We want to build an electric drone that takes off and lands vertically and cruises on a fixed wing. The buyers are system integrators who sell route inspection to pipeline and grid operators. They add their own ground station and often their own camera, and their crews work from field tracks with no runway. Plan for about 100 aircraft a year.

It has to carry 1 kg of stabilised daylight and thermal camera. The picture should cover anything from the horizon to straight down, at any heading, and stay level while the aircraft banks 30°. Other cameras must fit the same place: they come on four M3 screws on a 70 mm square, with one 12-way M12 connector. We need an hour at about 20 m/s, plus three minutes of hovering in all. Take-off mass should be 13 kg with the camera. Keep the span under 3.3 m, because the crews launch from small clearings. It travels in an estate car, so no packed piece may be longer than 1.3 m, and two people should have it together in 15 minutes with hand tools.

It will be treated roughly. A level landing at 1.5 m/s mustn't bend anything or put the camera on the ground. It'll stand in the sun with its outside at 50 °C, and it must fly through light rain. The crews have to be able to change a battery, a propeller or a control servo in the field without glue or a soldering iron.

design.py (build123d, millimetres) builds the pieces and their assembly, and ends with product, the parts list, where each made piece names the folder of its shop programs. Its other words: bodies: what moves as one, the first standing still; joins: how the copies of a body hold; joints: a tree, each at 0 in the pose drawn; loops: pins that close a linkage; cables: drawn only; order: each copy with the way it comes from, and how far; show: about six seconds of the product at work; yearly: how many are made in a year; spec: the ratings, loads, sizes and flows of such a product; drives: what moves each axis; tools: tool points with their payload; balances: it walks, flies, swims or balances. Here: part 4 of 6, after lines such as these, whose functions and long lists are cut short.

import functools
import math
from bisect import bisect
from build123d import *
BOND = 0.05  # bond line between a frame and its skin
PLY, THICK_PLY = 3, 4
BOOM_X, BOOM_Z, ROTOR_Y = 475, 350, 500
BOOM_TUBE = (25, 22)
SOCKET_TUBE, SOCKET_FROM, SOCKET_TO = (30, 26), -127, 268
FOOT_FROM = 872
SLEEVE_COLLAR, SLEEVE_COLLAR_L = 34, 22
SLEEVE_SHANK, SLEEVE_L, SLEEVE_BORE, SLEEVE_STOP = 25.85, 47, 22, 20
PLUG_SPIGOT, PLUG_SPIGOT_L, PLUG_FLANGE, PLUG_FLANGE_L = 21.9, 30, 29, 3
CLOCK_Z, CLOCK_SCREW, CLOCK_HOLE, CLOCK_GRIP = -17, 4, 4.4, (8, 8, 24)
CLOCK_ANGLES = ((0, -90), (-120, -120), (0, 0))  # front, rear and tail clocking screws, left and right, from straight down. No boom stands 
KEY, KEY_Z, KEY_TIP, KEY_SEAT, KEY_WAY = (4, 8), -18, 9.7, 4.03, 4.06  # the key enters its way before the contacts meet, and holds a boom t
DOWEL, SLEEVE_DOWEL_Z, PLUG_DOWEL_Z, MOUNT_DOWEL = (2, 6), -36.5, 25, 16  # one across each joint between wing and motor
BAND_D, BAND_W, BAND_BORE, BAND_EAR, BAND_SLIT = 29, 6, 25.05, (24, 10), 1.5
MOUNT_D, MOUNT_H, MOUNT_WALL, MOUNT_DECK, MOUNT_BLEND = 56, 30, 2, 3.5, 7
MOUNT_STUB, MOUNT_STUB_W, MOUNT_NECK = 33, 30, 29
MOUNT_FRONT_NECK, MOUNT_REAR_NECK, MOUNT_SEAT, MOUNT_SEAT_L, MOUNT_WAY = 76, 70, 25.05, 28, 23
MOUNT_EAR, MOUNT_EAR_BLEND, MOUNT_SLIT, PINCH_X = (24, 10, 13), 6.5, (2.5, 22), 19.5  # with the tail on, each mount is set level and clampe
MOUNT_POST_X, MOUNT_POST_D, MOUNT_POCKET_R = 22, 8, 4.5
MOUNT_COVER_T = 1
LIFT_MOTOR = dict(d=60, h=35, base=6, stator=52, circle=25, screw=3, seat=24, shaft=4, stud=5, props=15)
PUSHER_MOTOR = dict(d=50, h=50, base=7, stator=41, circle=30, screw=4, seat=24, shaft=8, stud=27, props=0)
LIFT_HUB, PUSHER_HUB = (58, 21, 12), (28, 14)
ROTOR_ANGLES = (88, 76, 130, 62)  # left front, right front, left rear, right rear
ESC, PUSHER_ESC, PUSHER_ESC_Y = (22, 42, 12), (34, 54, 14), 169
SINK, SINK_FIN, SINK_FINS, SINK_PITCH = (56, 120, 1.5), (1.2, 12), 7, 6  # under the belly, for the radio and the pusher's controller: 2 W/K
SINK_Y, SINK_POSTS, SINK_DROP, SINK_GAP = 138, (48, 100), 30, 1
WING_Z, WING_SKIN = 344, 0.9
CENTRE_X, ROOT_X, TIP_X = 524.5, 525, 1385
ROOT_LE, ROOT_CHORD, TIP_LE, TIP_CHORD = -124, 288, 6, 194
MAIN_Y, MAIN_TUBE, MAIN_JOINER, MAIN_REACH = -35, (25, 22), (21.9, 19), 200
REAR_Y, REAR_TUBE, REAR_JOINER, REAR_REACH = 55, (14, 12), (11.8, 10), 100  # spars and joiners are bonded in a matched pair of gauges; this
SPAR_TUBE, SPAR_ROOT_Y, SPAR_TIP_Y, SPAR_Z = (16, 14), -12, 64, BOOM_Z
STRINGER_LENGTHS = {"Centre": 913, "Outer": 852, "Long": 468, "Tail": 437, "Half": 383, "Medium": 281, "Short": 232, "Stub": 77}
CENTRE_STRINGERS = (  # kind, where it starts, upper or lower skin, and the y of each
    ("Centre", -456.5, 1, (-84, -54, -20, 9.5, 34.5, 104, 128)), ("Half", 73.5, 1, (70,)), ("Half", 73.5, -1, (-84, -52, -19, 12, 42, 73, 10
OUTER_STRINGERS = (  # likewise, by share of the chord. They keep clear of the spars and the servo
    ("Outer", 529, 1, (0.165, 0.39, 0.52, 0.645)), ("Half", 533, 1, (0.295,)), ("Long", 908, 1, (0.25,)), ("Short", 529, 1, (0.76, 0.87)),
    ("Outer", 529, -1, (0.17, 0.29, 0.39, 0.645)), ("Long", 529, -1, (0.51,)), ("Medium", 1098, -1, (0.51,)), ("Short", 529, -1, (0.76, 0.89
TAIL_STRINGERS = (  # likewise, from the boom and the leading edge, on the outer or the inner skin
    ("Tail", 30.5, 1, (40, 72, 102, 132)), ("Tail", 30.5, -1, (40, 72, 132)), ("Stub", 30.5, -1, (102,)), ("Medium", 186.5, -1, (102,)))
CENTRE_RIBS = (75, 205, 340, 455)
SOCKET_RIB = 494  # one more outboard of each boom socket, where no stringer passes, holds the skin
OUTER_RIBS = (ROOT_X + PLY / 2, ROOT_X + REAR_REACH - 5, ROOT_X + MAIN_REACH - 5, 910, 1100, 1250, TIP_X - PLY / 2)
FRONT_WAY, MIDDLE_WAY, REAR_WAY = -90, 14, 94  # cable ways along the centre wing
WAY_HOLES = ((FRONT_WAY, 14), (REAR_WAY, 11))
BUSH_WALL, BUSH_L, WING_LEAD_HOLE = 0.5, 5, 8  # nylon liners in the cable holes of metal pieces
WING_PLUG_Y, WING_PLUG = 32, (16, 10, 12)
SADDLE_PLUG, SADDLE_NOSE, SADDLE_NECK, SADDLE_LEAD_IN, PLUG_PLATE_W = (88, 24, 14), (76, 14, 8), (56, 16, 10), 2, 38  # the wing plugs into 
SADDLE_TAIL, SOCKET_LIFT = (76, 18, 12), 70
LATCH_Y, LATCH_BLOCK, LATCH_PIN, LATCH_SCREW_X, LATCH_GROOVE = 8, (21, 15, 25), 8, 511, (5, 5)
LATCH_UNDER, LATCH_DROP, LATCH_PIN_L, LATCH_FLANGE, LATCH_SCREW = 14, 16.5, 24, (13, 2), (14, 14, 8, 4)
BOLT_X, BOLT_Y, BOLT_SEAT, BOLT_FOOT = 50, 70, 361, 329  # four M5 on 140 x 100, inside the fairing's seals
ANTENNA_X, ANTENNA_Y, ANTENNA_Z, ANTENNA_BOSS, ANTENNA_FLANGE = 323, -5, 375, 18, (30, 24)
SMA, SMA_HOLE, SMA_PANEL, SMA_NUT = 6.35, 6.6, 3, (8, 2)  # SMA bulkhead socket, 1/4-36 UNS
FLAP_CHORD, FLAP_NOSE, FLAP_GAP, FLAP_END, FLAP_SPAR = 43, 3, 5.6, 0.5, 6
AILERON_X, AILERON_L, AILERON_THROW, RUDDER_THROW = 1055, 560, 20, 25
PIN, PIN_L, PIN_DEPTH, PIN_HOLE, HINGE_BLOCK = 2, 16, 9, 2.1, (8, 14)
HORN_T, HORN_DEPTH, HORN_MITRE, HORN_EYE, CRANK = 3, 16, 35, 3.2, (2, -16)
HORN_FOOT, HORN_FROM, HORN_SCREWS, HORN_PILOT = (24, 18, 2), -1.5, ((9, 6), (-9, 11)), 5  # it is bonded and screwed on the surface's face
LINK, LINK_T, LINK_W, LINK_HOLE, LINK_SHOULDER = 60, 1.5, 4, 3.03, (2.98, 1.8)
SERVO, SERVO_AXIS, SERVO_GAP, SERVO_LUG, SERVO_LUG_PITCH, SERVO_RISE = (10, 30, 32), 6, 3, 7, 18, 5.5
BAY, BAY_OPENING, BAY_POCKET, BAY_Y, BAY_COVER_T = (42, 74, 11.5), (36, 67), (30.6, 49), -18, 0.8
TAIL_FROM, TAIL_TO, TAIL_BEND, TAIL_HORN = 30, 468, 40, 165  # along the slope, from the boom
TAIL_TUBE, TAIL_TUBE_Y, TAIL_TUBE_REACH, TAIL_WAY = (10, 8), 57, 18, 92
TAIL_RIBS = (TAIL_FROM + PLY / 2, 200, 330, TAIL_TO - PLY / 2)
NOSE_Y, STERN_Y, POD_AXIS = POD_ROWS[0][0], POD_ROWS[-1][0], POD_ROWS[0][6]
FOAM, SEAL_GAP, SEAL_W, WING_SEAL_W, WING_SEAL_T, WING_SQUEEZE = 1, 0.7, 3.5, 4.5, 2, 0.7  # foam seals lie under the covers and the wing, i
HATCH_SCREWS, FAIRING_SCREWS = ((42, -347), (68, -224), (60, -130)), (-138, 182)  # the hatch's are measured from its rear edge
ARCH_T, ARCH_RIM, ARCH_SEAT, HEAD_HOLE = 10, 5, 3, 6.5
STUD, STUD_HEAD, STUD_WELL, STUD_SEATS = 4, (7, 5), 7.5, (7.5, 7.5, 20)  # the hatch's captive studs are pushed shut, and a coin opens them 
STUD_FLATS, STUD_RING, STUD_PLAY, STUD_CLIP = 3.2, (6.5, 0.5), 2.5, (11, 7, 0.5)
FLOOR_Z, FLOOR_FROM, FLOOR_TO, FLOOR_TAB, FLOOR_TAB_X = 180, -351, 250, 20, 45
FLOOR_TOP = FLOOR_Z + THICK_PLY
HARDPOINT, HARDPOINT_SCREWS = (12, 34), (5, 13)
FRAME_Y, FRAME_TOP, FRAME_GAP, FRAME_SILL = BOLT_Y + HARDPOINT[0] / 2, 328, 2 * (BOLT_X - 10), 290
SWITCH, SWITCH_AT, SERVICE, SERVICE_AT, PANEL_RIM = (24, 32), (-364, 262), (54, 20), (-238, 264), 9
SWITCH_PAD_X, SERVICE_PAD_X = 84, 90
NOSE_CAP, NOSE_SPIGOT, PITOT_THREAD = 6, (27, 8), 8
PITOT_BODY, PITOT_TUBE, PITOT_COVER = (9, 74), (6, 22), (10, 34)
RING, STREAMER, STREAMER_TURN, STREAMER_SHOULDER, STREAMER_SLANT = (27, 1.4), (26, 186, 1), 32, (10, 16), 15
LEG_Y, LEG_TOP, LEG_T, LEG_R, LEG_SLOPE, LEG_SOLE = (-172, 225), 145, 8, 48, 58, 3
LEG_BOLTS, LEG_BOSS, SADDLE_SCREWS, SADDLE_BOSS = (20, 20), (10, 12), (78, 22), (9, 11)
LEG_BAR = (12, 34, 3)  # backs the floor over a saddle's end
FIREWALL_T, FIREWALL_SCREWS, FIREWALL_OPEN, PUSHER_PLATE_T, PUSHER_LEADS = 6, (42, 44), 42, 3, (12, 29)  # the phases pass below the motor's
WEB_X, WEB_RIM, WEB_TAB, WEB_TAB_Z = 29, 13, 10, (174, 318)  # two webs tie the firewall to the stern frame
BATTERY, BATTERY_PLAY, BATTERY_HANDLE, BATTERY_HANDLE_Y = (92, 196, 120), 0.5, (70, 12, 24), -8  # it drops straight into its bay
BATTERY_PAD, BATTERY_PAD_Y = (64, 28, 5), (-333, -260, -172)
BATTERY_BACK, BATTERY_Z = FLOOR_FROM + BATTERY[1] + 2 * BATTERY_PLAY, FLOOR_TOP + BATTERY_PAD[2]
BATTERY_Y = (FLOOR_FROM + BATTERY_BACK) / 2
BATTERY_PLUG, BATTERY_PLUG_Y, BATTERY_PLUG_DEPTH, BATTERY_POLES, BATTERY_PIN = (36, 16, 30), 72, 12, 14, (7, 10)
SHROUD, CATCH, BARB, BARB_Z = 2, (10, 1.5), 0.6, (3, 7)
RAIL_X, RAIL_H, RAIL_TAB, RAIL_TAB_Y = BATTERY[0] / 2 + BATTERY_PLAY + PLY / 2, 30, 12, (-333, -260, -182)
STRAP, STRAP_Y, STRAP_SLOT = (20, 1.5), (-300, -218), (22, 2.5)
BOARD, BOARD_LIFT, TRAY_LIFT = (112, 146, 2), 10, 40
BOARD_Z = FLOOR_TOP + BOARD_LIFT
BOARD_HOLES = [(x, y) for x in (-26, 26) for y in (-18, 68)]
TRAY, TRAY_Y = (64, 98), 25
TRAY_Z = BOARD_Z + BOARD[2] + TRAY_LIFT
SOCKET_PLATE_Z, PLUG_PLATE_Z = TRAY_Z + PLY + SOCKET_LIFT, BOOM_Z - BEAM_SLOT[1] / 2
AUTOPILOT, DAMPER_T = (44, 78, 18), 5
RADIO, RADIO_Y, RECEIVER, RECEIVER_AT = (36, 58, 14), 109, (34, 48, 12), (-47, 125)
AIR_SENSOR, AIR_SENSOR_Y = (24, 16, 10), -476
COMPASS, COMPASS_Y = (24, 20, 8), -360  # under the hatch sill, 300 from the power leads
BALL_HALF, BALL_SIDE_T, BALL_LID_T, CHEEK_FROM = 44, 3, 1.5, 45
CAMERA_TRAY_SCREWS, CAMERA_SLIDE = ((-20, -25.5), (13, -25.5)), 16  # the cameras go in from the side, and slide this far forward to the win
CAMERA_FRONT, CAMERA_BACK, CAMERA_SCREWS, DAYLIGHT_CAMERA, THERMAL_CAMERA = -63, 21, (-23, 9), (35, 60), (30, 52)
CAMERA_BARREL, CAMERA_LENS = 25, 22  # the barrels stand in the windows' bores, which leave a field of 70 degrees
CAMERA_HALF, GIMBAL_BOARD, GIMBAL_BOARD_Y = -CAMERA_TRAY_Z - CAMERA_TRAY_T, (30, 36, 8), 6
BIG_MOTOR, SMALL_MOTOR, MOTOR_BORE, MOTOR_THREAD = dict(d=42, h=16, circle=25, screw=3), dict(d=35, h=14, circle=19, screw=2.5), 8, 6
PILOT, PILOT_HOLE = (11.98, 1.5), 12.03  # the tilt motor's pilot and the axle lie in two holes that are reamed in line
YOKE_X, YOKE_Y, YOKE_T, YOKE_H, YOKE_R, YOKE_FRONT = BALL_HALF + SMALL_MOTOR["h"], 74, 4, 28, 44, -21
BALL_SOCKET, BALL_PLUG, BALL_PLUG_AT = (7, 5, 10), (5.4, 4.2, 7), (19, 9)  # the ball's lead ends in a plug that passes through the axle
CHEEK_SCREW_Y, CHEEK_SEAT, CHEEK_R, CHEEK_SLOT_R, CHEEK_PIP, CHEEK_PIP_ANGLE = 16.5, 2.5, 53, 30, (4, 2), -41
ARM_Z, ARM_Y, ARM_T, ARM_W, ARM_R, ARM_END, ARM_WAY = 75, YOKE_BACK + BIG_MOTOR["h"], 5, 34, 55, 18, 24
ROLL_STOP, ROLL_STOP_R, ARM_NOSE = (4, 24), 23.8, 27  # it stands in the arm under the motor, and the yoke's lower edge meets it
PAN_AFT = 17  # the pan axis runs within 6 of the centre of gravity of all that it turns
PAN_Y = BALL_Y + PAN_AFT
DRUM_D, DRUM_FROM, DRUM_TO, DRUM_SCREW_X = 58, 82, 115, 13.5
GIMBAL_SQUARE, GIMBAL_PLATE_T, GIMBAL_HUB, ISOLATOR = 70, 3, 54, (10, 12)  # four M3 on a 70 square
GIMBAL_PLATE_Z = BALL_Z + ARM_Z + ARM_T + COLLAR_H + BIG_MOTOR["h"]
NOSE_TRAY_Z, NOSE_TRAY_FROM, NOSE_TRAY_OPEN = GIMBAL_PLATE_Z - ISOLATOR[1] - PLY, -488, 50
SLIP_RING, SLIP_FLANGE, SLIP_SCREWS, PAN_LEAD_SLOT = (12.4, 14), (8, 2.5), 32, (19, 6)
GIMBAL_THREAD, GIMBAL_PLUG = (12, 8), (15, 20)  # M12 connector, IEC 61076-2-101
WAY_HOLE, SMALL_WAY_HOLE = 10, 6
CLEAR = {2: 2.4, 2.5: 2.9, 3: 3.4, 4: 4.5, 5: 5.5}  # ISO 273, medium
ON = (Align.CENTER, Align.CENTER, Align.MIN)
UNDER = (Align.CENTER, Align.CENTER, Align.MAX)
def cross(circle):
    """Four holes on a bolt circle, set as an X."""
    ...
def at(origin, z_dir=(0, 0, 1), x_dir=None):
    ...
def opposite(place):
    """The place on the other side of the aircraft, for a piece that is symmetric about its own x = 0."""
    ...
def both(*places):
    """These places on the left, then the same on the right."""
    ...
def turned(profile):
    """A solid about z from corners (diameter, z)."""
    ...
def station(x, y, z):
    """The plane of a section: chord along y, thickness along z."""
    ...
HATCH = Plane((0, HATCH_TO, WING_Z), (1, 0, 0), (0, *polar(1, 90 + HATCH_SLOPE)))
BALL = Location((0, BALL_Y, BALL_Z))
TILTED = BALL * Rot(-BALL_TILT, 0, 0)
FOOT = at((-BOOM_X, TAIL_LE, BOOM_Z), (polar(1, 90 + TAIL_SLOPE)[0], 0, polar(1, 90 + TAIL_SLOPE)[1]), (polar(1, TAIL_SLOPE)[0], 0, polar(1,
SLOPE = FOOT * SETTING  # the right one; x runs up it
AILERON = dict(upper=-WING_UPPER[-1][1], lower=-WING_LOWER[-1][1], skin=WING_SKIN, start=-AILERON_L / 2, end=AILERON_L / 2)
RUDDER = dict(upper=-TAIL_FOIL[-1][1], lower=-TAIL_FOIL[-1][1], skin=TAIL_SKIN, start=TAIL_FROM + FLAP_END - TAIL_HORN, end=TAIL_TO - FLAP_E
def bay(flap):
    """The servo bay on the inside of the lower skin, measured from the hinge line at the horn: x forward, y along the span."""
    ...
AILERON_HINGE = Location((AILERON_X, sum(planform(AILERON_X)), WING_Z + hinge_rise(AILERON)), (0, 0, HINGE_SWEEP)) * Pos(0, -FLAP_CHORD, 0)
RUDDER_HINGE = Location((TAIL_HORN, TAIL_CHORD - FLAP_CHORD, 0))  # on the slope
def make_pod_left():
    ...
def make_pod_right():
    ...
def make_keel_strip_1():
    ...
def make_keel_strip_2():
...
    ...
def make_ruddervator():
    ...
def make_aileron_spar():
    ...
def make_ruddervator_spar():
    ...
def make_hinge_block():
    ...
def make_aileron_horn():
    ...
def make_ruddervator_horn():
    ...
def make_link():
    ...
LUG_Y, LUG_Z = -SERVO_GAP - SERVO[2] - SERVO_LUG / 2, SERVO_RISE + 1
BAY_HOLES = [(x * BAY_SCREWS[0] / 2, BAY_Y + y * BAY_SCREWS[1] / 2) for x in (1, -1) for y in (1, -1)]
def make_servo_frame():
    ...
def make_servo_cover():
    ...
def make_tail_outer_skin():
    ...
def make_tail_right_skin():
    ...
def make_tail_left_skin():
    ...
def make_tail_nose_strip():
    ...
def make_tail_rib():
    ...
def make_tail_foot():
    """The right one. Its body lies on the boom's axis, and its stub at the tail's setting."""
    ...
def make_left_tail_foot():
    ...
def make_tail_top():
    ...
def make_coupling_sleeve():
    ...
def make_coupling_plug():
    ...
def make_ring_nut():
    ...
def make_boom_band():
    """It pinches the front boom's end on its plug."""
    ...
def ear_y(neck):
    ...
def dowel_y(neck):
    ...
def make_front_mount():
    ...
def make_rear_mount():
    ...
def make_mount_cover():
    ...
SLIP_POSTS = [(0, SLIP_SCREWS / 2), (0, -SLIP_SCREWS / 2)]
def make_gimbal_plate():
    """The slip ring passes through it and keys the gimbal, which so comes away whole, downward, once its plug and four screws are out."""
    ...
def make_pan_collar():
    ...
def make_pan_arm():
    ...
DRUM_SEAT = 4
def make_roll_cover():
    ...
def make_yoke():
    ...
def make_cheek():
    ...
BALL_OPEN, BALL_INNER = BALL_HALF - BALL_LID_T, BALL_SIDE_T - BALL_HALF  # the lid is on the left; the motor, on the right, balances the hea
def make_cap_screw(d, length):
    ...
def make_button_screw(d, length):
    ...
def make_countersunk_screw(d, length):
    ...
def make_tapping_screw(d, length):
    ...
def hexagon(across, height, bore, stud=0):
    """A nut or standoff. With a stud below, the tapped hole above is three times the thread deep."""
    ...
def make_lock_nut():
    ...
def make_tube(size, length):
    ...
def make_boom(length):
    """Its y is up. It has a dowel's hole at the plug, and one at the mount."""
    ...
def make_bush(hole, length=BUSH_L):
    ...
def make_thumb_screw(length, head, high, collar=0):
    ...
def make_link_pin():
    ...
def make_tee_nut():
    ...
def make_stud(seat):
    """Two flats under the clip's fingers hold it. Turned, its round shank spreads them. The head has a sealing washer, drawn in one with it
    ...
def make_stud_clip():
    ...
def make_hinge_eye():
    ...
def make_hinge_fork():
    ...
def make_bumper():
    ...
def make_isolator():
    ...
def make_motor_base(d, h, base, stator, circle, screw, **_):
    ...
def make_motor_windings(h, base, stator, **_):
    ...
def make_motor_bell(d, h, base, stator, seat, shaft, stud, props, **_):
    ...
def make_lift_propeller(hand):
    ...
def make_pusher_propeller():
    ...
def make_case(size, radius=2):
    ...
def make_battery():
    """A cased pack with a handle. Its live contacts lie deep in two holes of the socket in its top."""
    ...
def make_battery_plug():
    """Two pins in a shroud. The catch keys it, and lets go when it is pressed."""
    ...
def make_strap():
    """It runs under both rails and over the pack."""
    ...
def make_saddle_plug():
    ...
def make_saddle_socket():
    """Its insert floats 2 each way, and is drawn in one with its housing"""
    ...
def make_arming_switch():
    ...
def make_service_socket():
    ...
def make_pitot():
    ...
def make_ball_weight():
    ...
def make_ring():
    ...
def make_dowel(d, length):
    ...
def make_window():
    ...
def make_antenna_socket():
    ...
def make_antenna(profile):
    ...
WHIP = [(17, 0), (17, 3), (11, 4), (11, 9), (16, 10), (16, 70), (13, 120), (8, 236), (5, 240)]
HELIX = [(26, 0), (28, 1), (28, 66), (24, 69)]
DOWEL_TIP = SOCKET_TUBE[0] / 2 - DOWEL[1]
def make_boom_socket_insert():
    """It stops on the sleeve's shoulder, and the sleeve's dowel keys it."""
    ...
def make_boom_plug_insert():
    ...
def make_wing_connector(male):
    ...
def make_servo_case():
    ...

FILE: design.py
def make_servo_arm():
    reach = math.hypot(*CRANK)
    with BuildPart() as arm:
        with BuildSketch():
            Circle(4)
            with Locations((0, -reach / 2)):
                SlotCenterToCenter(reach, 5, rotation=90)
            with Locations((0, -reach)):
                Circle(2 / 2, mode=Mode.SUBTRACT)
        extrude(amount=HORN_T / 2, both=True)
        Cylinder(2.5, SERVO_GAP + 3.9, align=UNDER)
    return arm.part


def make_gimbal_stator(d, h, circle, screw, pilot=False, posts=()):
    with BuildPart() as stator:
        add(turned([(MOTOR_BORE + 2.2, 0), (d, 0), (d, 5), (d - 6, 5), (d - 6, h - 6.2), (MOTOR_BORE + 2.2, h - 6.2)]))
        if pilot:
            add(turned([(MOTOR_BORE + 2.2, 0), (PILOT[0], 0), (PILOT[0], 0.3 - PILOT[1]), (PILOT[0] - 0.6, -PILOT[1]), (MOTOR_BORE + 2.2, -PILOT[1])]))
        with Locations(cross(circle)):
            Cylinder(screw / 2, MOTOR_THREAD, align=ON, mode=Mode.SUBTRACT)
        for place in posts:
            with Locations(place):
                Cylinder(2 / 2, 4, align=ON, mode=Mode.SUBTRACT)
    return stator.part


def make_gimbal_rotor(d, h, circle, screw, pilot=False):
    with BuildPart() as rotor:
        add(turned([(MOTOR_BORE, 0.5), (MOTOR_BORE + 2.1, 0.5), (MOTOR_BORE + 2.1, h - MOTOR_THREAD), (d - 5.4, h - MOTOR_THREAD), (d - 5.4, 5.3), (d, 5.3), (d, h), (MOTOR_BORE, h)]))
        if pilot:
            add(turned([(MOTOR_BORE, h), (PILOT[0], h), (PILOT[0], h + PILOT[1] - 0.3), (PILOT[0] - 0.6, h + PILOT[1]), (MOTOR_BORE, h + PILOT[1])]))
        with Locations([(x, y, h) for x, y in cross(circle)]):
            Hole(screw / 2, MOTOR_THREAD)
    return rotor.part


def make_slip_ring():
    """It stands on the pan motor's back, and ends in the gimbal's connector."""
    with BuildPart() as body:
        with BuildSketch():
            SlotCenterToCenter(SLIP_SCREWS, SLIP_FLANGE[0], rotation=90)
            with Locations(SLIP_POSTS):
                Circle(CLEAR[2] / 2, mode=Mode.SUBTRACT)
        extrude(amount=SLIP_FLANGE[1])
        Cylinder(SLIP_RING[0] / 2, SLIP_RING[1], align=ON)
        Cylinder(GIMBAL_THREAD[0] / 2, SLIP_RING[1] + GIMBAL_THREAD[1], align=ON)
        Cylinder(3.05, 8, align=ON, mode=Mode.SUBTRACT)
    return body.part


def make_slip_rotor():
    return turned([(0, 7.9), (6, 7.9), (6, -0.5), (MOTOR_BORE - 0.1, -0.5), (MOTOR_BORE - 0.1, -6), (0, -6)])


def make_gimbal_plug():
    (d, high), (bore, deep) = GIMBAL_PLUG, GIMBAL_THREAD
    return turned([(bore, 1), (d, 1), (d, high - 1), (d - 2, high), (0, high), (0, deep), (bore, deep)])


def make_ball_connector(male):
    """They meet at z = 0. A barb on the plug catches in a window of the socket."""
    wide, thick, deep = BALL_PLUG
    with BuildPart() as connector:
        if male:
            Box(wide, thick, 2 * deep)
            with BuildSketch(Plane.XZ):
                Polygon((wide / 2, deep / 2), (wide / 2 + BARB, deep / 2), (wide / 2, deep - 1), align=None)
            extrude(amount=1, both=True)
        else:
            Box(*BALL_SOCKET, align=ON)
            Box(wide + 0.1, thick + 0.1, deep, align=ON, mode=Mode.SUBTRACT)
            with Locations((wide / 2, 0, deep / 2 - 0.05)):
                Box(wide, 2.2, deep / 2, align=ON, mode=Mode.SUBTRACT)
    return connector.part


def make_camera(width, body):
    """A module that looks along -y, with two tapped holes in its underside."""
    with BuildPart() as camera:
        with Locations((0, CAMERA_BACK, 0)):
            Box(width, body, 2 * CAMERA_HALF, align=(Align.CENTER, Align.MAX, Align.CENTER))
        chamfer(camera.edges().filter_by(Axis.Y), 2)
        with Locations(at((0, CAMERA_FRONT, 0), (0, 1, 0))):
            Cylinder(CAMERA_BARREL / 2, CAMERA_BACK - CAMERA_FRONT, align=ON)
            Cylinder(CAMERA_LENS / 2, 1.5, align=ON, mode=Mode.SUBTRACT)
        with Locations([at((0, y, -CAMERA_HALF), (0, 0, -1)) for y in CAMERA_SCREWS]):
            Hole(2 / 2, 5)
    return camera.part


# ---------------------------------------------------------------- Places. Where there are two sides, the left one comes first.

UP, DOWN, LEFT, RIGHT, AFT, AHEAD = (0, 0, 1), (0, 0, -1), (1, 0, 0), (-1, 0, 0), (0, 1, 0), (0, -1, 0)
OVER = Rot(0, 180, 0)


def holes(place, points, z, way=UP):
    return [place * at((x, y, z), way) for x, y in points]


def each(places, *inner):
    return [place * step for place in places for step in inner]


def pair(x):
    return [(x, 0), (-x, 0)]


HARDPOINTS = [(x, y) for y in (-BOLT_Y, BOLT_Y) for x in (BOLT_X, -BOLT_X)]
HARDPOINT_BOLTS = [at((x, math.copysign(FRAME_Y + THICK_PLY, y), z), (0, y, 0)) for x, y in HARDPOINTS for z in HARDPOINT_Z]
SILL_Z = -SEAL_GAP - PLY
STUDS = [HATCH.location * Pos(side * x, y) for x, y in HATCH_SCREWS for side in (1, -1)]
COVER_SCREWS = [Pos(0, y, WING_Z) for y in FAIRING_SCREWS]
LEGS = [Pos(0, y, 0) for y in LEG_Y]
BATTERY_PLUG_AT = (0, BATTERY_Y + BATTERY_PLUG_Y, BATTERY_Z + BATTERY[2] - BATTERY_PLUG_DEPTH)
SINK_Z = FLOOR_Z - SINK_DROP
SWITCH_PLACE, SERVICE_PLACE = station(SWITCH_PAD_X, *SWITCH_AT).location, station(SERVICE_PAD_X, *SERVICE_AT).location
PANEL_SCREWS = [*holes(SWITCH_PLACE, pair((SWITCH[0] + PANEL_RIM) / 2), -1.5, DOWN), *holes(SERVICE_PLACE, pair((SERVICE[0] + PANEL_RIM) / 2), -1.5, DOWN)]
NOSE = at((0, NOSE_Y, POD_AXIS), AHEAD, LEFT)
COMPASS_PLACE = HATCH.location * at((0, COMPASS_Y, SILL_Z), DOWN, LEFT)
BUSH_X = BOOM_X - SOCKET_TUBE[0] / 2
PITOT_END = NOSE_CAP + PITOT_BODY[1]
RING_R = (RING[0] - RING[1]) / 2
UPPER_RING = Pos(0, NOSE_Y - PITOT_END - COVER_EYE_Z, POD_AXIS - 0.35 - RING_R)
LOWER_RING = UPPER_RING * Location((0, 0, RING[1] - 2 * RING_R), STREAMER_TURN)
PUSHER = at((0, STERN_Y + PUSHER_PLATE_T, POD_AXIS), AFT, LEFT)
FIREWALL_BOLTS = [(x * FIREWALL_SCREWS[0] / 2, y * FIREWALL_SCREWS[1] / 2) for x in (1, -1) for y in (1, -1)]

PAN, PAN_BACK = at((0, PAN_Y, GIMBAL_PLATE_Z), DOWN, LEFT), Pos(0, PAN_Y, GIMBAL_PLATE_Z)
PLATE_TOP, ARM_PAN = PAN_BACK * Pos(0, 0, GIMBAL_PLATE_T), BALL * Pos(0, PAN_AFT, ARM_Z)
ROLL = BALL * at((0, ARM_Y, 0), AHEAD, LEFT)
TILT, TILT_ROTOR = (place * at((-YOKE_X, 0, 0), LEFT, AFT) for place in (BALL, TILTED))
AXLE, LID = BALL * at((YOKE_X + YOKE_T, 0, 0), RIGHT, AFT), TILTED * at((BALL_OPEN, 0, 0), LEFT, AFT)
CAMERA_TRAY_BOLTS = [TILTED * at((side * BALL_HALF, y, z), (side, 0, 0)) for side in (1, -1) for y, z in CAMERA_TRAY_SCREWS]
CHEEK_BOLTS = [BALL * at((side * (YOKE_X + YOKE_T + CHEEK_SEAT), y, 0), (side, 0, 0)) for side in (1, -1) for y, _ in pair(CHEEK_SCREW_Y)]
BIG_BOLTS, SMALL_BOLTS = cross(BIG_MOTOR["circle"]), cross(SMALL_MOTOR["circle"])
BALL_CONNECTOR = BALL * at((YOKE_X - BALL_SOCKET[1] / 2, *BALL_PLUG_AT), AFT, UP)

ROTORS = [Pos(x, y, BOOM_Z) for y in (-ROTOR_Y, ROTOR_Y) for x in (BOOM_X, -BOOM_X)]
MOTORS = each(ROTORS, Pos(0, 0, MOUNT_H / 2))
BELLS = [place * Rot(0, 0, angle) for place, angle in zip(MOTORS, ROTOR_ANGLES)]
PROPELLERS = each(BELLS, Pos(0, 0, LIFT_MOTOR["h"]))
COUPLING_Y = (SOCKET_FROM - SLEEVE_COLLAR_L, SOCKET_TO + SLEEVE_COLLAR_L, FOOT_FROM - SLEEVE_COLLAR_L)
COUPLINGS = [both(at((BOOM_X, y, BOOM_Z), (0, way, 0), (-way, 0, 0)) * Rot(0, 0, angle))[k] for y, way, angles in zip(COUPLING_Y, (-1, 1, -1), CLOCK_ANGLES) for k, angle in enumerate(angles)]
CLOCKS = each(COUPLINGS, at((0, -SLEEVE_COLLAR / 2, CLOCK_Z), AHEAD))
BOOM_LENGTHS = [abs(abs(y) - ROTOR_Y) - PLUG_FLANGE_L - neck + MOUNT_SEAT_L for y, neck in zip(COUPLING_Y, (MOUNT_FRONT_NECK, MOUNT_REAR_NECK, MOUNT_REAR_NECK))]
UPRIGHTS = [at(place.position, (0, way, 0), (-way, 0, 0)) for place, way in zip(COUPLINGS, (-1, -1, 1, 1, -1, -1))]  # the couplings' places, with y up
BOOM_TUBES = each(UPRIGHTS, Pos(0, 0, PLUG_FLANGE_L))
KEYS, SLEEVE_DOWELS = (each(COUPLINGS, at((0, r, z), AFT)) for r, z in ((KEY_TIP, KEY_Z), (DOWEL_TIP, SLEEVE_DOWEL_Z)))
PLUG_DOWELS = each(UPRIGHTS, at((0, BOOM_TUBE[0] / 2 - 0.1, PLUG_DOWEL_Z), AHEAD))
NECKS = [(rotor, neck) for rotors, neck in ((ROTORS[:2], MOUNT_FRONT_NECK), (ROTORS[2:], -MOUNT_REAR_NECK), (ROTORS[2:], MOUNT_REAR_NECK)) for rotor in rotors]  # one for each boom tube
MOUNT_DOWELS = [rotor * at((0, dowel_y(neck), MOUNT_NECK / 2), DOWN) for rotor, neck in NECKS]
PINCHES = [rotor * Pos(PINCH_X, ear_y(neck), MOUNT_EAR[2] / 2) for rotor, neck in NECKS]
BANDS = [at((side * BOOM_X, COUPLING_Y[0] - PLUG_DOWEL_Z, BOOM_Z), (0, side, 0), (-side, 0, 0)) for side in (1, -1)]  # their ears face inboard

SLOPES = both(SLOPE)[::-1]
FEET = [opposite(SLOPE) * OVER, SLOPE]
TAIL_TUBE_FROM = SLEEVE_BORE / 2 + 1
TAIL_TUBE_L = TAIL_TO + TAIL_TUBE_REACH - TAIL_TUBE_FROM


def sloped(place):
    return both(SLOPE * place)[::-1]


def servo_axis(flap):
    return (bay(flap) * Pos(SERVO_AXIS - SERVO[1] / 2, 0, SERVO_RISE)).position


def flaps(*parts):
    """These places at the left and right aileron, then at the left and right ruddervator."""
    ailerons, rudders = ([hinge * part(flap) for part in parts] for hinge, flap in ((AILERON_HINGE, AILERON), (SLOPE * RUDDER_HINGE, RUDDER)))
    return [*both(*ailerons), *map(opposite, rudders), *rudders]


def crank_pin(origin):
    return at(Vector(origin) + Vector(HORN_T / 2, *CRANK), LEFT, AFT)


def stringers_in(panel, runs, seat, sides):
    """k is 1 on the left and 2 on the right. A stringer that starts on the far side of the middle serves both."""
    return [dict(panel=panel, kind=kind, start=start, skin=skin, k=k, place=place) for kind, start, skin, lines in runs for line in lines
            for k, place in enumerate(sides(seat(line, skin, start) * Pos(STRINGER_LENGTHS[kind] / 2, 0, 0)), 1) if start > 0 or k == 1]


STRINGERS = [*stringers_in("centre", CENTRE_STRINGERS, centre_seat, both), *stringers_in("outer", OUTER_STRINGERS, outer_seat, both), *stringers_in("tail", TAIL_STRINGERS, tail_seat, sloped)]
STRINGER_PLACES = {kind: [s["place"] for s in STRINGERS if s["kind"] == kind] for kind in STRINGER_LENGTHS}
HINGES, HORNS = flaps(lambda flap: Location()), flaps(horn_seat)
SERVO_ARMS = flaps(lambda flap: at(servo_axis(flap), LEFT, (0, -CRANK[1], CRANK[0])))
HORN_PINS, ARM_PINS = flaps(lambda flap: crank_pin((0, 0, 0))), flaps(lambda flap: crank_pin(servo_axis(flap)))
LINKS = flaps(lambda flap: at((HORN_T / 2 + LINK_SHOULDER[1] / 2, *CRANK), Vector(LEFT).cross(servo_axis(flap)), LEFT))
HINGE_PINS = flaps(lambda flap: at((flap["start"] + PIN_DEPTH, 0, 0), RIGHT), lambda flap: at((flap["end"] - PIN_DEPTH, 0, 0), LEFT))
SERVO_CASES = flaps(lambda flap: bay(flap) * at((SERVO_AXIS - SERVO[1] / 2, 0, SERVO_RISE), AFT, UP))
SERVO_COVERS = flaps(lambda flap: bay(flap) * at((0, 0, BOND - BAY_COVER_T / 2), AFT, UP))
SERVO_SCREWS = each(flaps(bay), *holes(Location(), [(x, LUG_Y) for x, _ in pair(SERVO_LUG_PITCH / 2)], SERVO_RISE - 1, DOWN))
SERVO_COVER_SCREWS = each(flaps(bay), *holes(Location(), BAY_HOLES, BOND - BAY_COVER_T, DOWN))
SPAR_BLOCKS = [Pos(0, 0, BOOM_Z), Pos(0, 0, BOOM_Z) * OVER]

if __name__ == "__main__":
    hardpoint, leg, bumper, strap, ring, tee_nut, isolator, cheek, window = make_hardpoint(), make_leg_bow(), make_bumper(), make_strap(), make_ring(), make_tee_nut(), make_isolator(), make_cheek(), make_window()
    leg_saddle, board_post, tray_post, socket_post = make_leg_saddle(), hexagon(5.5, BOARD_LIFT, 3), hexagon(5.5, TRAY_LIFT, 3, 6), hexagon(5.5, SOCKET_LIFT, 3, 6)
    leg_bar, battery_rail, battery_pad, stern_web, sink_post = make_leg_bar(), make_battery_rail(), make_battery_pad(), make_stern_web(), hexagon(5.5, SINK_DROP, 3)
    short_stud, long_stud, stud_ring, stud_clip = make_stud(STUD_SEATS[0]), make_stud(STUD_SEATS[2]), make_tube((STUD_RING[0], STUD), STUD_RING[1]), make_stud_clip()
    hinge_eye, hinge_fork, ball_weight, tail_nose_strip = make_hinge_eye(), make_hinge_fork(), make_ball_weight(), make_tail_nose_strip()
    inner_block, outer_block, socket_collar, antenna_nut = make_inner_spar_block(), make_outer_spar_block(), make_socket_collar(), hexagon(*SMA_NUT, SMA)
    main_spar, rear_spar, outer_spar, tail_tube = make_tube(MAIN_TUBE, 2 * CENTRE_X), make_tube(REAR_TUBE, 2 * CENTRE_X), make_tube(SPAR_TUBE, SPAR_L), make_tube(TAIL_TUBE, TAIL_TUBE_L)
    main_joiner, rear_joiner = make_tube(MAIN_JOINER, 2 * MAIN_REACH), make_tube(REAR_JOINER, 2 * REAR_REACH)
    centre_rib, end_rib, wing_beam, boom_socket, antenna_base, antenna_socket = make_centre_rib(), make_end_rib(), make_wing_beam(), make_boom_socket(), make_antenna_base(), make_antenna_socket()
    latch_block, latch_pin, latch_screw = make_latch_block(), make_latch_pin(), make_thumb_screw(*LATCH_SCREW)
    wing_socket, wing_plug = make_wing_connector(False), make_wing_connector(True)
    ribs = [make_outer_rib_1(), make_outer_rib_2(), make_outer_rib_3(), make_outer_rib_4(), make_outer_rib_5(), make_outer_rib_6(), make_outer_rib_7()]
    aileron, aileron_spar, aileron_horn, hinge_block, dowel = make_aileron(), make_aileron_spar(), make_aileron_horn(), make_hinge_block(), make_dowel(PIN, PIN_L)
    ruddervator, ruddervator_spar, ruddervator_horn = make_ruddervator(), make_ruddervator_spar(), make_ruddervator_horn()
    servo_frame, servo_cover, servo_case, servo_arm, link, link_pin = make_servo_frame(), make_servo_cover(), make_servo_case(), make_servo_arm(), make_link(), make_link_pin()
    tail_outer_skin, tail_rib = make_tail_outer_skin(), make_tail_rib()
    sleeve, plug, ring_nut, socket_insert, plug_insert, grip = make_coupling_sleeve(), make_coupling_plug(), make_ring_nut(), make_boom_socket_insert(), make_boom_plug_insert(), make_thumb_screw(*CLOCK_GRIP)
    booms, band, key, cross_pin = [make_boom(length) for length in BOOM_LENGTHS], make_boom_band(), make_dowel(*KEY), make_dowel(*DOWEL)
    front_mount, rear_mount, mount_cover, esc = make_front_mount(), make_rear_mount(), make_mount_cover(), make_case(ESC)
    lift_base, lift_windings, lift_bell = make_motor_base(**LIFT_MOTOR), make_motor_windings(**LIFT_MOTOR), make_motor_bell(**LIFT_MOTOR)
    clockwise, anticlockwise = make_lift_propeller(-1), make_lift_propeller(1)
    big_rotor = make_gimbal_rotor(**BIG_MOTOR)

    assembly = Compound(children=[
        Location() * make_pod_left(),  # Pod left-1
        Location() * make_pod_right(),  # Pod right-1
        Location() * make_keel_strip_1(),  # Keel strip 1-1
        Location() * make_keel_strip_2(),  # Keel strip 2-1
        Location() * make_keel_strip_3(),  # Keel strip 3-1
        Location() * make_keel_strip_4(),  # Keel strip 4-1
        Location() * make_crown_strip(),  # Crown strip-1
        Pos(0, 0, FLOOR_Z) * make_floor(),  # Floor-1
        Pos(0, FLOOR_FROM - PLY / 2, 0) * make_nose_frame(),  # Nose frame-1
        Pos(0, FLOOR_TO + PLY / 2, 0) * make_stern_frame(),  # Stern frame-1
        Pos(0, -FRAME_Y - THICK_PLY / 2, 0) * make_front_wing_frame(),  # Front wing frame-1
        Pos(0, FRAME_Y + THICK_PLY / 2, 0) * make_rear_wing_frame(),  # Rear wing frame-1
        Pos(0, BATTERY_BACK + PLY / 2, 0) * make_battery_frame(),  # Battery frame-1
        *[Pos(x, 0, FLOOR_TOP) * battery_rail for x, _ in pair(RAIL_X)],  # Battery rail
        *[Pos(x, 0, 0) * stern_web for x, _ in pair(WEB_X)],  # Stern web
        *[Pos(x, y, BOLT_FOOT - HARDPOINT[1]) * hardpoint for x, y in HARDPOINTS],  # Hardpoint
        *[place * make_button_screw(3, 16) for place in HARDPOINT_BOLTS],  # Hardpoint screw
        Pos(0, 0, NOSE_TRAY_Z) * make_nose_tray(),  # Nose tray-1
        HATCH.location * Pos(0, 0, SILL_Z) * make_hatch_sill(),  # Hatch sill-1
        HATCH.location * make_hatch(),  # Hatch-1
        HATCH.location * make_hatch_front_arch(),  # Hatch front arch-1
        HATCH.location * make_hatch_middle_arch(),  # Hatch middle arch-1

        HATCH.location * make_hatch_rear_arch(),  # Hatch rear arch-1
        Location() * make_fairing(),  # Fairing-1
        Pos(0, 0, WING_Z) * make_fairing_front_arch(),  # Fairing front arch-1
        Pos(0, 0, WING_Z) * make_fairing_rear_arch(),  # Fairing rear arch-1
        Pos(0, 0, WING_Z + SILL_Z) * make_fairing_front_bar(),  # Fairing front bar-1
        Pos(0, 0, WING_Z + SILL_Z) * make_fairing_rear_bar(),  # Fairing rear bar-1
        *[place * tee_nut for place in (*each(COVER_SCREWS, Pos(0, 0, SILL_Z)), *holes(Pos(0, PAN_Y, 0), GIMBAL_POSTS, NOSE_TRAY_Z), *holes(PUSHER, FIREWALL_BOLTS, -PUSHER_PLATE_T - FIREWALL_T))],  # Tee nut
        *[place * make_cap_screw(3, 8) for place in each(COVER_SCREWS, Pos(0, 0, ARCH_SEAT))],  # Cover screw
        *[place * short_stud for place in each(STUDS[:4], Pos(0, 0, STUD_SEATS[0]))],  # Short stud
        *[place * long_stud for place in each(STUDS[4:], Pos(0, 0, STUD_SEATS[2]))],  # Long stud
        *[place * stud_ring for place in each(STUDS, Pos(0, 0, -STUD_RING[1]))],  # Stud ring
        *[place * stud_clip for place in each(STUDS, Pos(0, 0, SILL_Z))],  # Stud clip
        Location() * make_rim_seal(),  # Rim seal-1
        Location() * make_crown_seal(),  # Crown seal-1
        Location() * make_left_wing_seal(),  # Left wing seal-1
        Location() * make_right_wing_seal(),  # Right wing seal-1
        *[place * leg for place in LEGS],  # Leg bow
        *[place * bumper for place in each(LEGS, *holes(Location(), pair(BUMPER_X), LEG_SOLE))],  # Bumper
        *[place * leg_saddle for place in each(LEGS, Pos(0, 0, LEG_TOP))],  # Leg saddle
        *[place * leg_bar for place in each(LEGS, *holes(Location(), pair(SADDLE_SCREWS[0] / 2), FLOOR_TOP + LEG_BAR[2]))],  # Leg bar
        *[Pos(x, y, FLOOR_TOP + LEG_BAR[2]) * make_countersunk_screw(4, 16) for x, y in SADDLE_HOLES],  # Floor screw
        *[place * make_button_screw(5, 20) for place in each(LEGS, *holes(Location(), LEG_HOLES, LEG_TOP - LEG_T, DOWN))],  # Leg screw
        NOSE * make_nose_plug(),  # Nose plug-1
        NOSE * Pos(0, 0, NOSE_CAP) * make_pitot(),  # Pitot-1
        NOSE * Pos(0, 0, PITOT_END) * make_pitot_cover(),  # Pitot cover-1
        *[place * ring for place in (UPPER_RING * Rot(90, 0, 0), LOWER_RING * Rot(0, 90, 0))],  # Split ring
        LOWER_RING * Pos(0, 0, RING[1] / 2 - RING_R - STREAMER_EYE / 2) * make_streamer(),  # Streamer-1
        Location() * make_switch_pad(),  # Switch pad-1
        Location() * make_service_pad(),  # Service pad-1
        SWITCH_PLACE * make_arming_switch(),  # Arming switch-1
        SERVICE_PLACE * make_service_socket(),  # Service socket-1
        *[place * make_tapping_screw(2.2, 6.5) for place in PANEL_SCREWS],  # Panel screw

        *[Pos(0, y, FLOOR_TOP) * battery_pad for y in BATTERY_PAD_Y],  # Battery pad
        Pos(0, BATTERY_Y, BATTERY_Z) * make_battery(),  # Battery-1
        Pos(BATTERY_PLUG_AT) * make_battery_plug(),  # Battery plug-1
        *[Pos(0, y, FLOOR_TOP) * strap for y in STRAP_Y],  # Battery strap
        Pos(0, 0, BOARD_Z) * make_power_board(),  # Power board-1
        *[Pos(x, y, FLOOR_TOP) * board_post for x, y in BOARD_HOLES],  # Board post
        *[place * make_button_screw(3, 8) for place in holes(Location(), BOARD_HOLES, FLOOR_Z, DOWN)],  # Board screw
        *[Pos(x, y, BOARD_Z + BOARD[2]) * tray_post for x, y in BOARD_HOLES],  # Tray post
        Pos(0, 0, TRAY_Z) * make_avionics_tray(),  # Avionics tray-1
        *[Pos(x, y, TRAY_Z + PLY) * socket_post for x, y in BOARD_HOLES],  # Socket post
        Pos(0, 0, SOCKET_PLATE_Z) * make_socket_plate(),  # Socket plate-1
        *[Pos(x, y, SOCKET_PLATE_Z + PLY) * make_button_screw(3, 8) for x, y in BOARD_HOLES],  # Tray screw
        Pos(0, MIDDLE_WAY, SOCKET_PLATE_Z + PLY) * make_saddle_socket(),  # Saddle socket-1
        Pos(0, MIDDLE_WAY, PLUG_PLATE_Z - SADDLE_PLUG[2] - SEAL_GAP) * make_saddle_gasket(),  # Saddle gasket-1
        Pos(0, TRAY_Y, TRAY_Z + PLY) * make_damper(),  # Damper-1
        Pos(0, TRAY_Y, TRAY_Z + PLY + DAMPER_T) * make_case(AUTOPILOT, 4),  # Autopilot-1
        Pos(0, RADIO_Y, SINK_Z) * make_case(RADIO),  # Data radio-1
        Pos(*RECEIVER_AT, FLOOR_TOP) * make_case(RECEIVER),  # Satellite receiver-1
        Pos(0, AIR_SENSOR_Y, NOSE_TRAY_Z + PLY) * make_case(AIR_SENSOR),  # Airspeed sensor-1
        COMPASS_PLACE * make_case(COMPASS),  # Compass-1

        Pos(0, PUSHER_ESC_Y, SINK_Z) * make_case(PUSHER_ESC),  # Pusher controller-1
        Pos(0, SINK_Y, SINK_Z) * make_heat_sink(),  # Heat sink-1
        *[Pos(x, y, SINK_Z) * sink_post for x, y in SINK_HOLES],  # Sink post
        *[place * make_button_screw(3, 10) for place in (*holes(Location(), SINK_HOLES, FLOOR_TOP), *holes(Location(), SINK_HOLES, SINK_Z - SINK[2], DOWN))],  # Sink screw
        Pos(0, STERN_Y - FIREWALL_T / 2, 0) * make_firewall(),  # Firewall-1
        Pos(0, STERN_Y + PUSHER_PLATE_T / 2, 0) * make_pusher_plate(),  # Pusher plate-1
        at((0, STERN_Y + PUSHER_PLATE_T, POD_AXIS - PUSHER_LEADS[1]), AHEAD) * make_bush(PUSHER_LEADS[0], PUSHER_PLATE_T),  # Pusher bush-1
        *[place * make_button_screw(3, 12) for place in holes(PUSHER, FIREWALL_BOLTS, 0)],  # Firewall screw
        PUSHER * make_motor_base(**PUSHER_MOTOR),  # Pusher base-1
        PUSHER * make_motor_windings(**PUSHER_MOTOR),  # Pusher windings-1
        PUSHER * make_motor_bell(**PUSHER_MOTOR),  # Pusher bell-1
        *[place * make_button_screw(4, 8) for place in holes(PUSHER, cross(PUSHER_MOTOR["circle"]), -PUSHER_PLATE_T, DOWN)],  # Pusher screw
        PUSHER * Pos(0, 0, PUSHER_MOTOR["h"]) * make_pusher_propeller(),  # Pusher propeller-1
        PUSHER * Pos(0, 0, PUSHER_MOTOR["h"] + PUSHER_HUB[1]) * make_tube((16, 8.4), 1.6),  # Pusher washer-1
        PUSHER * Pos(0, 0, PUSHER_MOTOR["h"] + PUSHER_HUB[1] + 1.6) * make_lock_nut(),  # Pusher nut-1

        Location() * make_centre_upper_skin(),  # Centre upper skin-1
        Location() * make_centre_lower_skin(),  # Centre lower skin-1
        Pos(0, ROOT_LE, WING_Z) * make_centre_nose_strip(),  # Centre nose strip-1
        *[place * make_centre_stringer() for place in STRINGER_PLACES["Centre"]],  # Centre stringer
        *[place * make_outer_stringer() for place in STRINGER_PLACES["Outer"]],  # Outer stringer
        *[place * make_long_stringer() for place in STRINGER_PLACES["Long"]],  # Long stringer
        *[place * make_tail_stringer() for place in STRINGER_PLACES["Tail"]],  # Tail stringer
        *[place * make_half_stringer() for place in STRINGER_PLACES["Half"]],  # Half stringer
        *[place * make_medium_stringer() for place in STRINGER_PLACES["Medium"]],  # Medium stringer
        *[place * make_short_stringer() for place in STRINGER_PLACES["Short"]],  # Short stringer
        *[place * make_stub_stringer() for place in STRINGER_PLACES["Stub"]],  # Stub stringer
        Pos(0, MIDDLE_WAY, PLUG_PLATE_Z) * make_plug_plate(),  # Plug plate-1
        Pos(0, MIDDLE_WAY, PLUG_PLATE_Z) * make_saddle_plug(),  # Saddle plug-1
        at((-CENTRE_X, MAIN_Y, BOOM_Z), LEFT) * main_spar,  # Main spar-1
        at((-CENTRE_X, REAR_Y, BOOM_Z), LEFT) * rear_spar,  # Rear spar-1
        *[place * wing_beam for place in both(Pos(BOLT_X, 0, 0))],  # Wing beam
        *[Pos(x, y, BOLT_SEAT) * make_button_screw(5, 40) for x, y in HARDPOINTS],  # Wing bolt
        *[place * centre_rib for place in (*both(*(Pos(x, 0, 0) for x in CENTRE_RIBS)), *both(Pos(SOCKET_RIB, 0, 0)))],  # Centre rib
        *[place * end_rib for place in both(Pos(CENTRE_X - PLY / 2, 0, 0))],  # End rib
        *[place * boom_socket for place in both(at((BOOM_X, 0, BOOM_Z), LEFT, DOWN))],  # Boom socket
        *[place * socket_collar for place in both(at((BOOM_X, MAIN_Y, BOOM_Z), AFT, LEFT))],  # Socket collar
        *[place * make_bush(WAY_HOLES[0][1]) for place in both(at((BUSH_X, FRONT_WAY, BOOM_Z), LEFT, AFT))],  # Front bush
        *[place * make_bush(WAY_HOLES[1][1]) for place in both(at((BUSH_X, REAR_WAY, BOOM_Z), LEFT, AFT))],  # Rear bush
        *[place * make_bush(WING_LEAD_HOLE) for place in both(at((BUSH_X, WING_PLUG_Y, BOOM_Z), LEFT, AFT), at((2 * BOOM_X - BUSH_X, WING_PLUG_Y, BOOM_Z), RIGHT, AFT))],  # Lead bush
        *[place * latch_block for place in both(Pos(LATCH_SCREW_X, LATCH_Y, BOOM_Z))],  # Latch block
        *[place * latch_screw for place in both(at((LATCH_SCREW_X, LATCH_Y, BOOM_Z - LATCH_DROP), DOWN))],  # Latch screw
        *[place * wing_socket for place in both(at((CENTRE_X, WING_PLUG_Y, BOOM_Z), LEFT, AFT))],  # Wing socket
        *[place * antenna_base for place in both(Pos(ANTENNA_X, 0, 0))],  # Antenna base
        *[place * antenna_socket for place in both(Pos(ANTENNA_X, ANTENNA_Y, ANTENNA_Z - SMA_PANEL - 3))],  # Antenna socket
        *[place * antenna_nut for place in both(Pos(ANTENNA_X, ANTENNA_Y, ANTENNA_Z))],  # Antenna nut
        Pos(ANTENNA_X, ANTENNA_Y, ANTENNA_Z + SMA_NUT[1]) * make_antenna(WHIP),  # Whip antenna-1
        Pos(-ANTENNA_X, ANTENNA_Y, ANTENNA_Z + SMA_NUT[1]) * make_antenna(HELIX),  # Helical antenna-1

        Location() * make_left_upper_skin(),  # Left upper skin-1
        Location() * make_left_lower_skin(),  # Left lower skin-1
        Location() * make_right_upper_skin(),  # Right upper skin-1
        Location() * make_right_lower_skin(),  # Right lower skin-1
        LEADING_EDGE * make_left_nose_strip(),  # Left nose strip-1
        opposite(LEADING_EDGE) * make_right_nose_strip(),  # Right nose strip-1
        *[place * inner_block for place in SPAR_BLOCKS],  # Inner spar block
        *[place * outer_block for place in SPAR_BLOCKS],  # Outer spar block
        Location() * make_left_tip(),  # Left tip-1
        Location() * make_right_tip(),  # Right tip-1
        *[place * ribs[0] for place in both(Pos(OUTER_RIBS[0], 0, 0))],  # Outer rib 1
        *[place * ribs[1] for place in both(Pos(OUTER_RIBS[1], 0, 0))],  # Outer rib 2
        *[place * ribs[2] for place in both(Pos(OUTER_RIBS[2], 0, 0))],  # Outer rib 3
        *[place * ribs[3] for place in both(Pos(OUTER_RIBS[3], 0, 0))],  # Outer rib 4
        *[place * ribs[4] for place in both(Pos(OUTER_RIBS[4], 0, 0))],  # Outer rib 5
        *[place * ribs[5] for place in both(Pos(OUTER_RIBS[5], 0, 0))],  # Outer rib 6
        *[place * ribs[6] for place in both(Pos(OUTER_RIBS[6], 0, 0))],  # Outer rib 7
        *[place * outer_spar for place in both(at((ROOT_X + 0.8, spar_y(ROOT_X + 0.8), SPAR_Z), SPAR_WAY))],  # Outer spar
        *[place * main_joiner for place in both(at((ROOT_X - MAIN_REACH, MAIN_Y, BOOM_Z), LEFT))],  # Main joiner
        *[place * rear_joiner for place in both(at((ROOT_X - REAR_REACH, REAR_Y, BOOM_Z), LEFT))],  # Rear joiner
        *[place * latch_pin for place in both(at((ROOT_X + PLY, LATCH_Y, BOOM_Z), RIGHT))],  # Latch pin
        *[place * wing_plug for place in both(at((ROOT_X, WING_PLUG_Y, BOOM_Z), RIGHT, AFT))],  # Wing plug
        *[place * aileron for place in HINGES[:2]],  # Aileron
        *[place * aileron_horn for place in HORNS[:2]],  # Aileron horn
        *[place * aileron_spar for place in HINGES[:2]],  # Aileron spar
        *[place * hinge_block for place in both(*holes(AILERON_HINGE, pair(-(AILERON_L + HINGE_BLOCK[0]) / 2 - FLAP_END), 0))],  # Hinge block

        *[place * tail_outer_skin for place in (SLOPES[0] * Pos(-TAIL_FROM - TAIL_TO, 0, 0), SLOPE)],  # Tail outer skin
        SLOPES[0] * make_tail_left_skin(),  # Tail left skin-1
        SLOPE * make_tail_right_skin(),  # Tail right skin-1
        *[place * tail_nose_strip for place in sloped(Pos((TAIL_FROM + TAIL_TO) / 2, 0, 0))],  # Tail nose strip
        *[place * tail_rib for place in each(FEET, *(Pos(x, 0, 0) for x in TAIL_RIBS))],  # Tail rib
        *[place * tail_tube for place in sloped(at((TAIL_TUBE_FROM, TAIL_TUBE_Y, 0), LEFT))],  # Tail spar
        FOOT * make_tail_foot(),  # Tail foot-1
        opposite(FOOT) * make_left_tail_foot(),  # Left tail foot-1
        Location() * make_tail_top(),  # Tail top-1
        *[place * ruddervator for place in each(FEET, RUDDER_HINGE)],  # Ruddervator
        *[place * ruddervator_horn for place in HORNS[2:]],  # Ruddervator horn
        *[place * ruddervator_spar for place in each(FEET, RUDDER_HINGE)],  # Ruddervator spar

        *[place * dowel for place in HINGE_PINS],  # Hinge pin
        *[place * hinge_eye for place in HINGES],  # Hinge eye
        *[place * hinge_fork for place in HINGES],  # Hinge fork
        *[place * make_tapping_screw(2.2, 6.5) for place in each(HORNS, *holes(Location(), HORN_SCREWS, -HORN_FOOT[2], DOWN))],  # Horn screw
        *[place * servo_frame for place in flaps(bay)],  # Servo frame
        *[place * servo_case for place in SERVO_CASES],  # Servo
        *[place * servo_arm for place in SERVO_ARMS],  # Servo arm
        *[place * make_tapping_screw(2.2, 6.5) for place in SERVO_SCREWS],  # Servo screw
        *[place * servo_cover for place in SERVO_COVERS],  # Servo cover
        *[place * make_tapping_screw(2.2, 6.5) for place in SERVO_COVER_SCREWS],  # Servo cover screw
        *[place * link for place in LINKS],  # Link
        *[place * link_pin for place in ARM_PINS],  # Arm pin
        *[place * link_pin for place in HORN_PINS],  # Horn pin

        *[place * sleeve for place in COUPLINGS],  # Coupling sleeve
        *[place * plug for place in COUPLINGS],  # Coupling plug
        *[place * ring_nut for place in COUPLINGS],  # Ring nut
        *[place * socket_insert for place in COUPLINGS],  # Socket insert
        *[place * plug_insert for place in COUPLINGS],  # Plug insert
        *[place * grip for place in CLOCKS[:4]],  # Clocking grip
        *[place * make_cap_screw(CLOCK_SCREW, 8) for place in CLOCKS[4:]],  # Clocking screw
        *[place * key for place in KEYS],  # Coupling key
        *[place * cross_pin for place in SLEEVE_DOWELS],  # Sleeve dowel
        *[place * cross_pin for place in PLUG_DOWELS],  # Plug dowel
        *[place * cross_pin for place in MOUNT_DOWELS],  # Mount dowel
        *[place * make_cap_screw(3, 12) for place in PINCHES],  # Pinch screw
        *[place * band for place in BANDS],  # Boom band
        *[place * make_cap_screw(3, 10) for place in each(BANDS, at((PINCH_X, BAND_EAR[1] / 2, 0), AFT))],  # Band screw
        *[place * booms[0] for place in BOOM_TUBES[:2]],  # Front boom
        *[place * booms[1] for place in BOOM_TUBES[2:4]],  # Middle boom
        *[place * booms[2] for place in BOOM_TUBES[4:]],  # Rear boom
        *[place * front_mount for place in ROTORS[:2]],  # Front mount
        *[place * rear_mount for place in ROTORS[2:]],  # Rear mount
        *[place * mount_cover for place in each(ROTORS, Pos(0, 0, -MOUNT_H / 2 - MOUNT_COVER_T))],  # Mount cover
        *[place * make_button_screw(3, 6) for place in each(ROTORS, *holes(Location(), pair(MOUNT_POST_X), -MOUNT_H / 2 - MOUNT_COVER_T, DOWN))],  # Mount screw
        *[place * esc for place in each(ROTORS, Pos(0, 0, -MOUNT_H / 2))],  # Lift controller
        *[place * lift_base for place in MOTORS],  # Lift base
        *[place * lift_windings for place in MOTORS],  # Lift windings
        *[place * lift_bell for place in BELLS],  # Lift bell
        *[place * make_button_screw(3, 8) for place in each(MOTORS, *holes(Location(), cross(LIFT_MOTOR["circle"]), -MOUNT_DECK, DOWN))],  # Motor screw
        *[place * clockwise for place in PROPELLERS[::3]],  # Clockwise propeller
        *[place * anticlockwise for place in PROPELLERS[1:3]],  # Anticlockwise propeller
        *[place * make_cap_screw(3, 16) for place in each(PROPELLERS, *holes(Location(), pair(LIFT_MOTOR["props"] / 2), LIFT_HUB[2]))],  # Propeller screw

        *[Pos(x, PAN_Y + y, NOSE_TRAY_Z + PLY) * isolator for x, y in GIMBAL_POSTS],  # Isolator
        PAN_BACK * make_gimbal_plate(),  # Gimbal plate-1
        *[place * make_button_screw(3, 6) for place in holes(PLATE_TOP, GIMBAL_POSTS, 0)],  # Isolator screw
        PAN_BACK * make_slip_ring(),  # Slip ring-1
        PAN_BACK * make_slip_rotor(),  # Slip rotor-1
        *[place * make_cap_screw(2, 6) for place in holes(PAN_BACK, SLIP_POSTS, SLIP_FLANGE[1])],  # Slip ring screw
        PAN_BACK * Pos(0, 0, SLIP_RING[1]) * make_gimbal_plug(),  # Gimbal plug-1
        PAN * make_gimbal_stator(**BIG_MOTOR, posts=SLIP_POSTS),  # Pan stator-1
        PAN * big_rotor,  # Pan rotor-1
        *[place * make_button_screw(3, 8) for place in holes(PLATE_TOP, BIG_BOLTS, 0)],  # Pan stator screw
        ARM_PAN * Pos(0, 0, ARM_T) * make_pan_collar(),  # Pan collar-1
        BALL * make_pan_arm(),  # Pan arm-1
        *[place * make_bush(WAY_HOLE) for place in (ARM_PAN, BALL * at((0, ARM_Y, 0), AFT))],  # Arm bush
        BALL * at((0, ARM_Y, ARM_WAY), AFT) * make_bush(SMALL_WAY_HOLE),  # Small bush-1
        *[place * make_button_screw(3, 30) for place in holes(ARM_PAN, BIG_BOLTS, 0, DOWN)],  # Pan arm screw
        ROLL * make_gimbal_stator(**BIG_MOTOR),  # Roll stator-1
        ROLL * big_rotor,  # Roll rotor-1
        *[place * make_button_screw(3, 10) for place in holes(ROLL, BIG_BOLTS, -ARM_T, DOWN)],  # Roll stator screw

        BALL * at((0, ARM_Y + ARM_T, -ROLL_STOP_R), AHEAD) * make_dowel(*ROLL_STOP),  # Roll stop-1
        BALL * make_roll_cover(),  # Roll cover-1
        *[place * make_cap_screw(2.5, 8) for place in holes(ROLL, pair(DRUM_SCREW_X), -ARM_T - DRUM_SEAT, DOWN)],  # Roll cover screw
        BALL * make_yoke(),  # Yoke-1
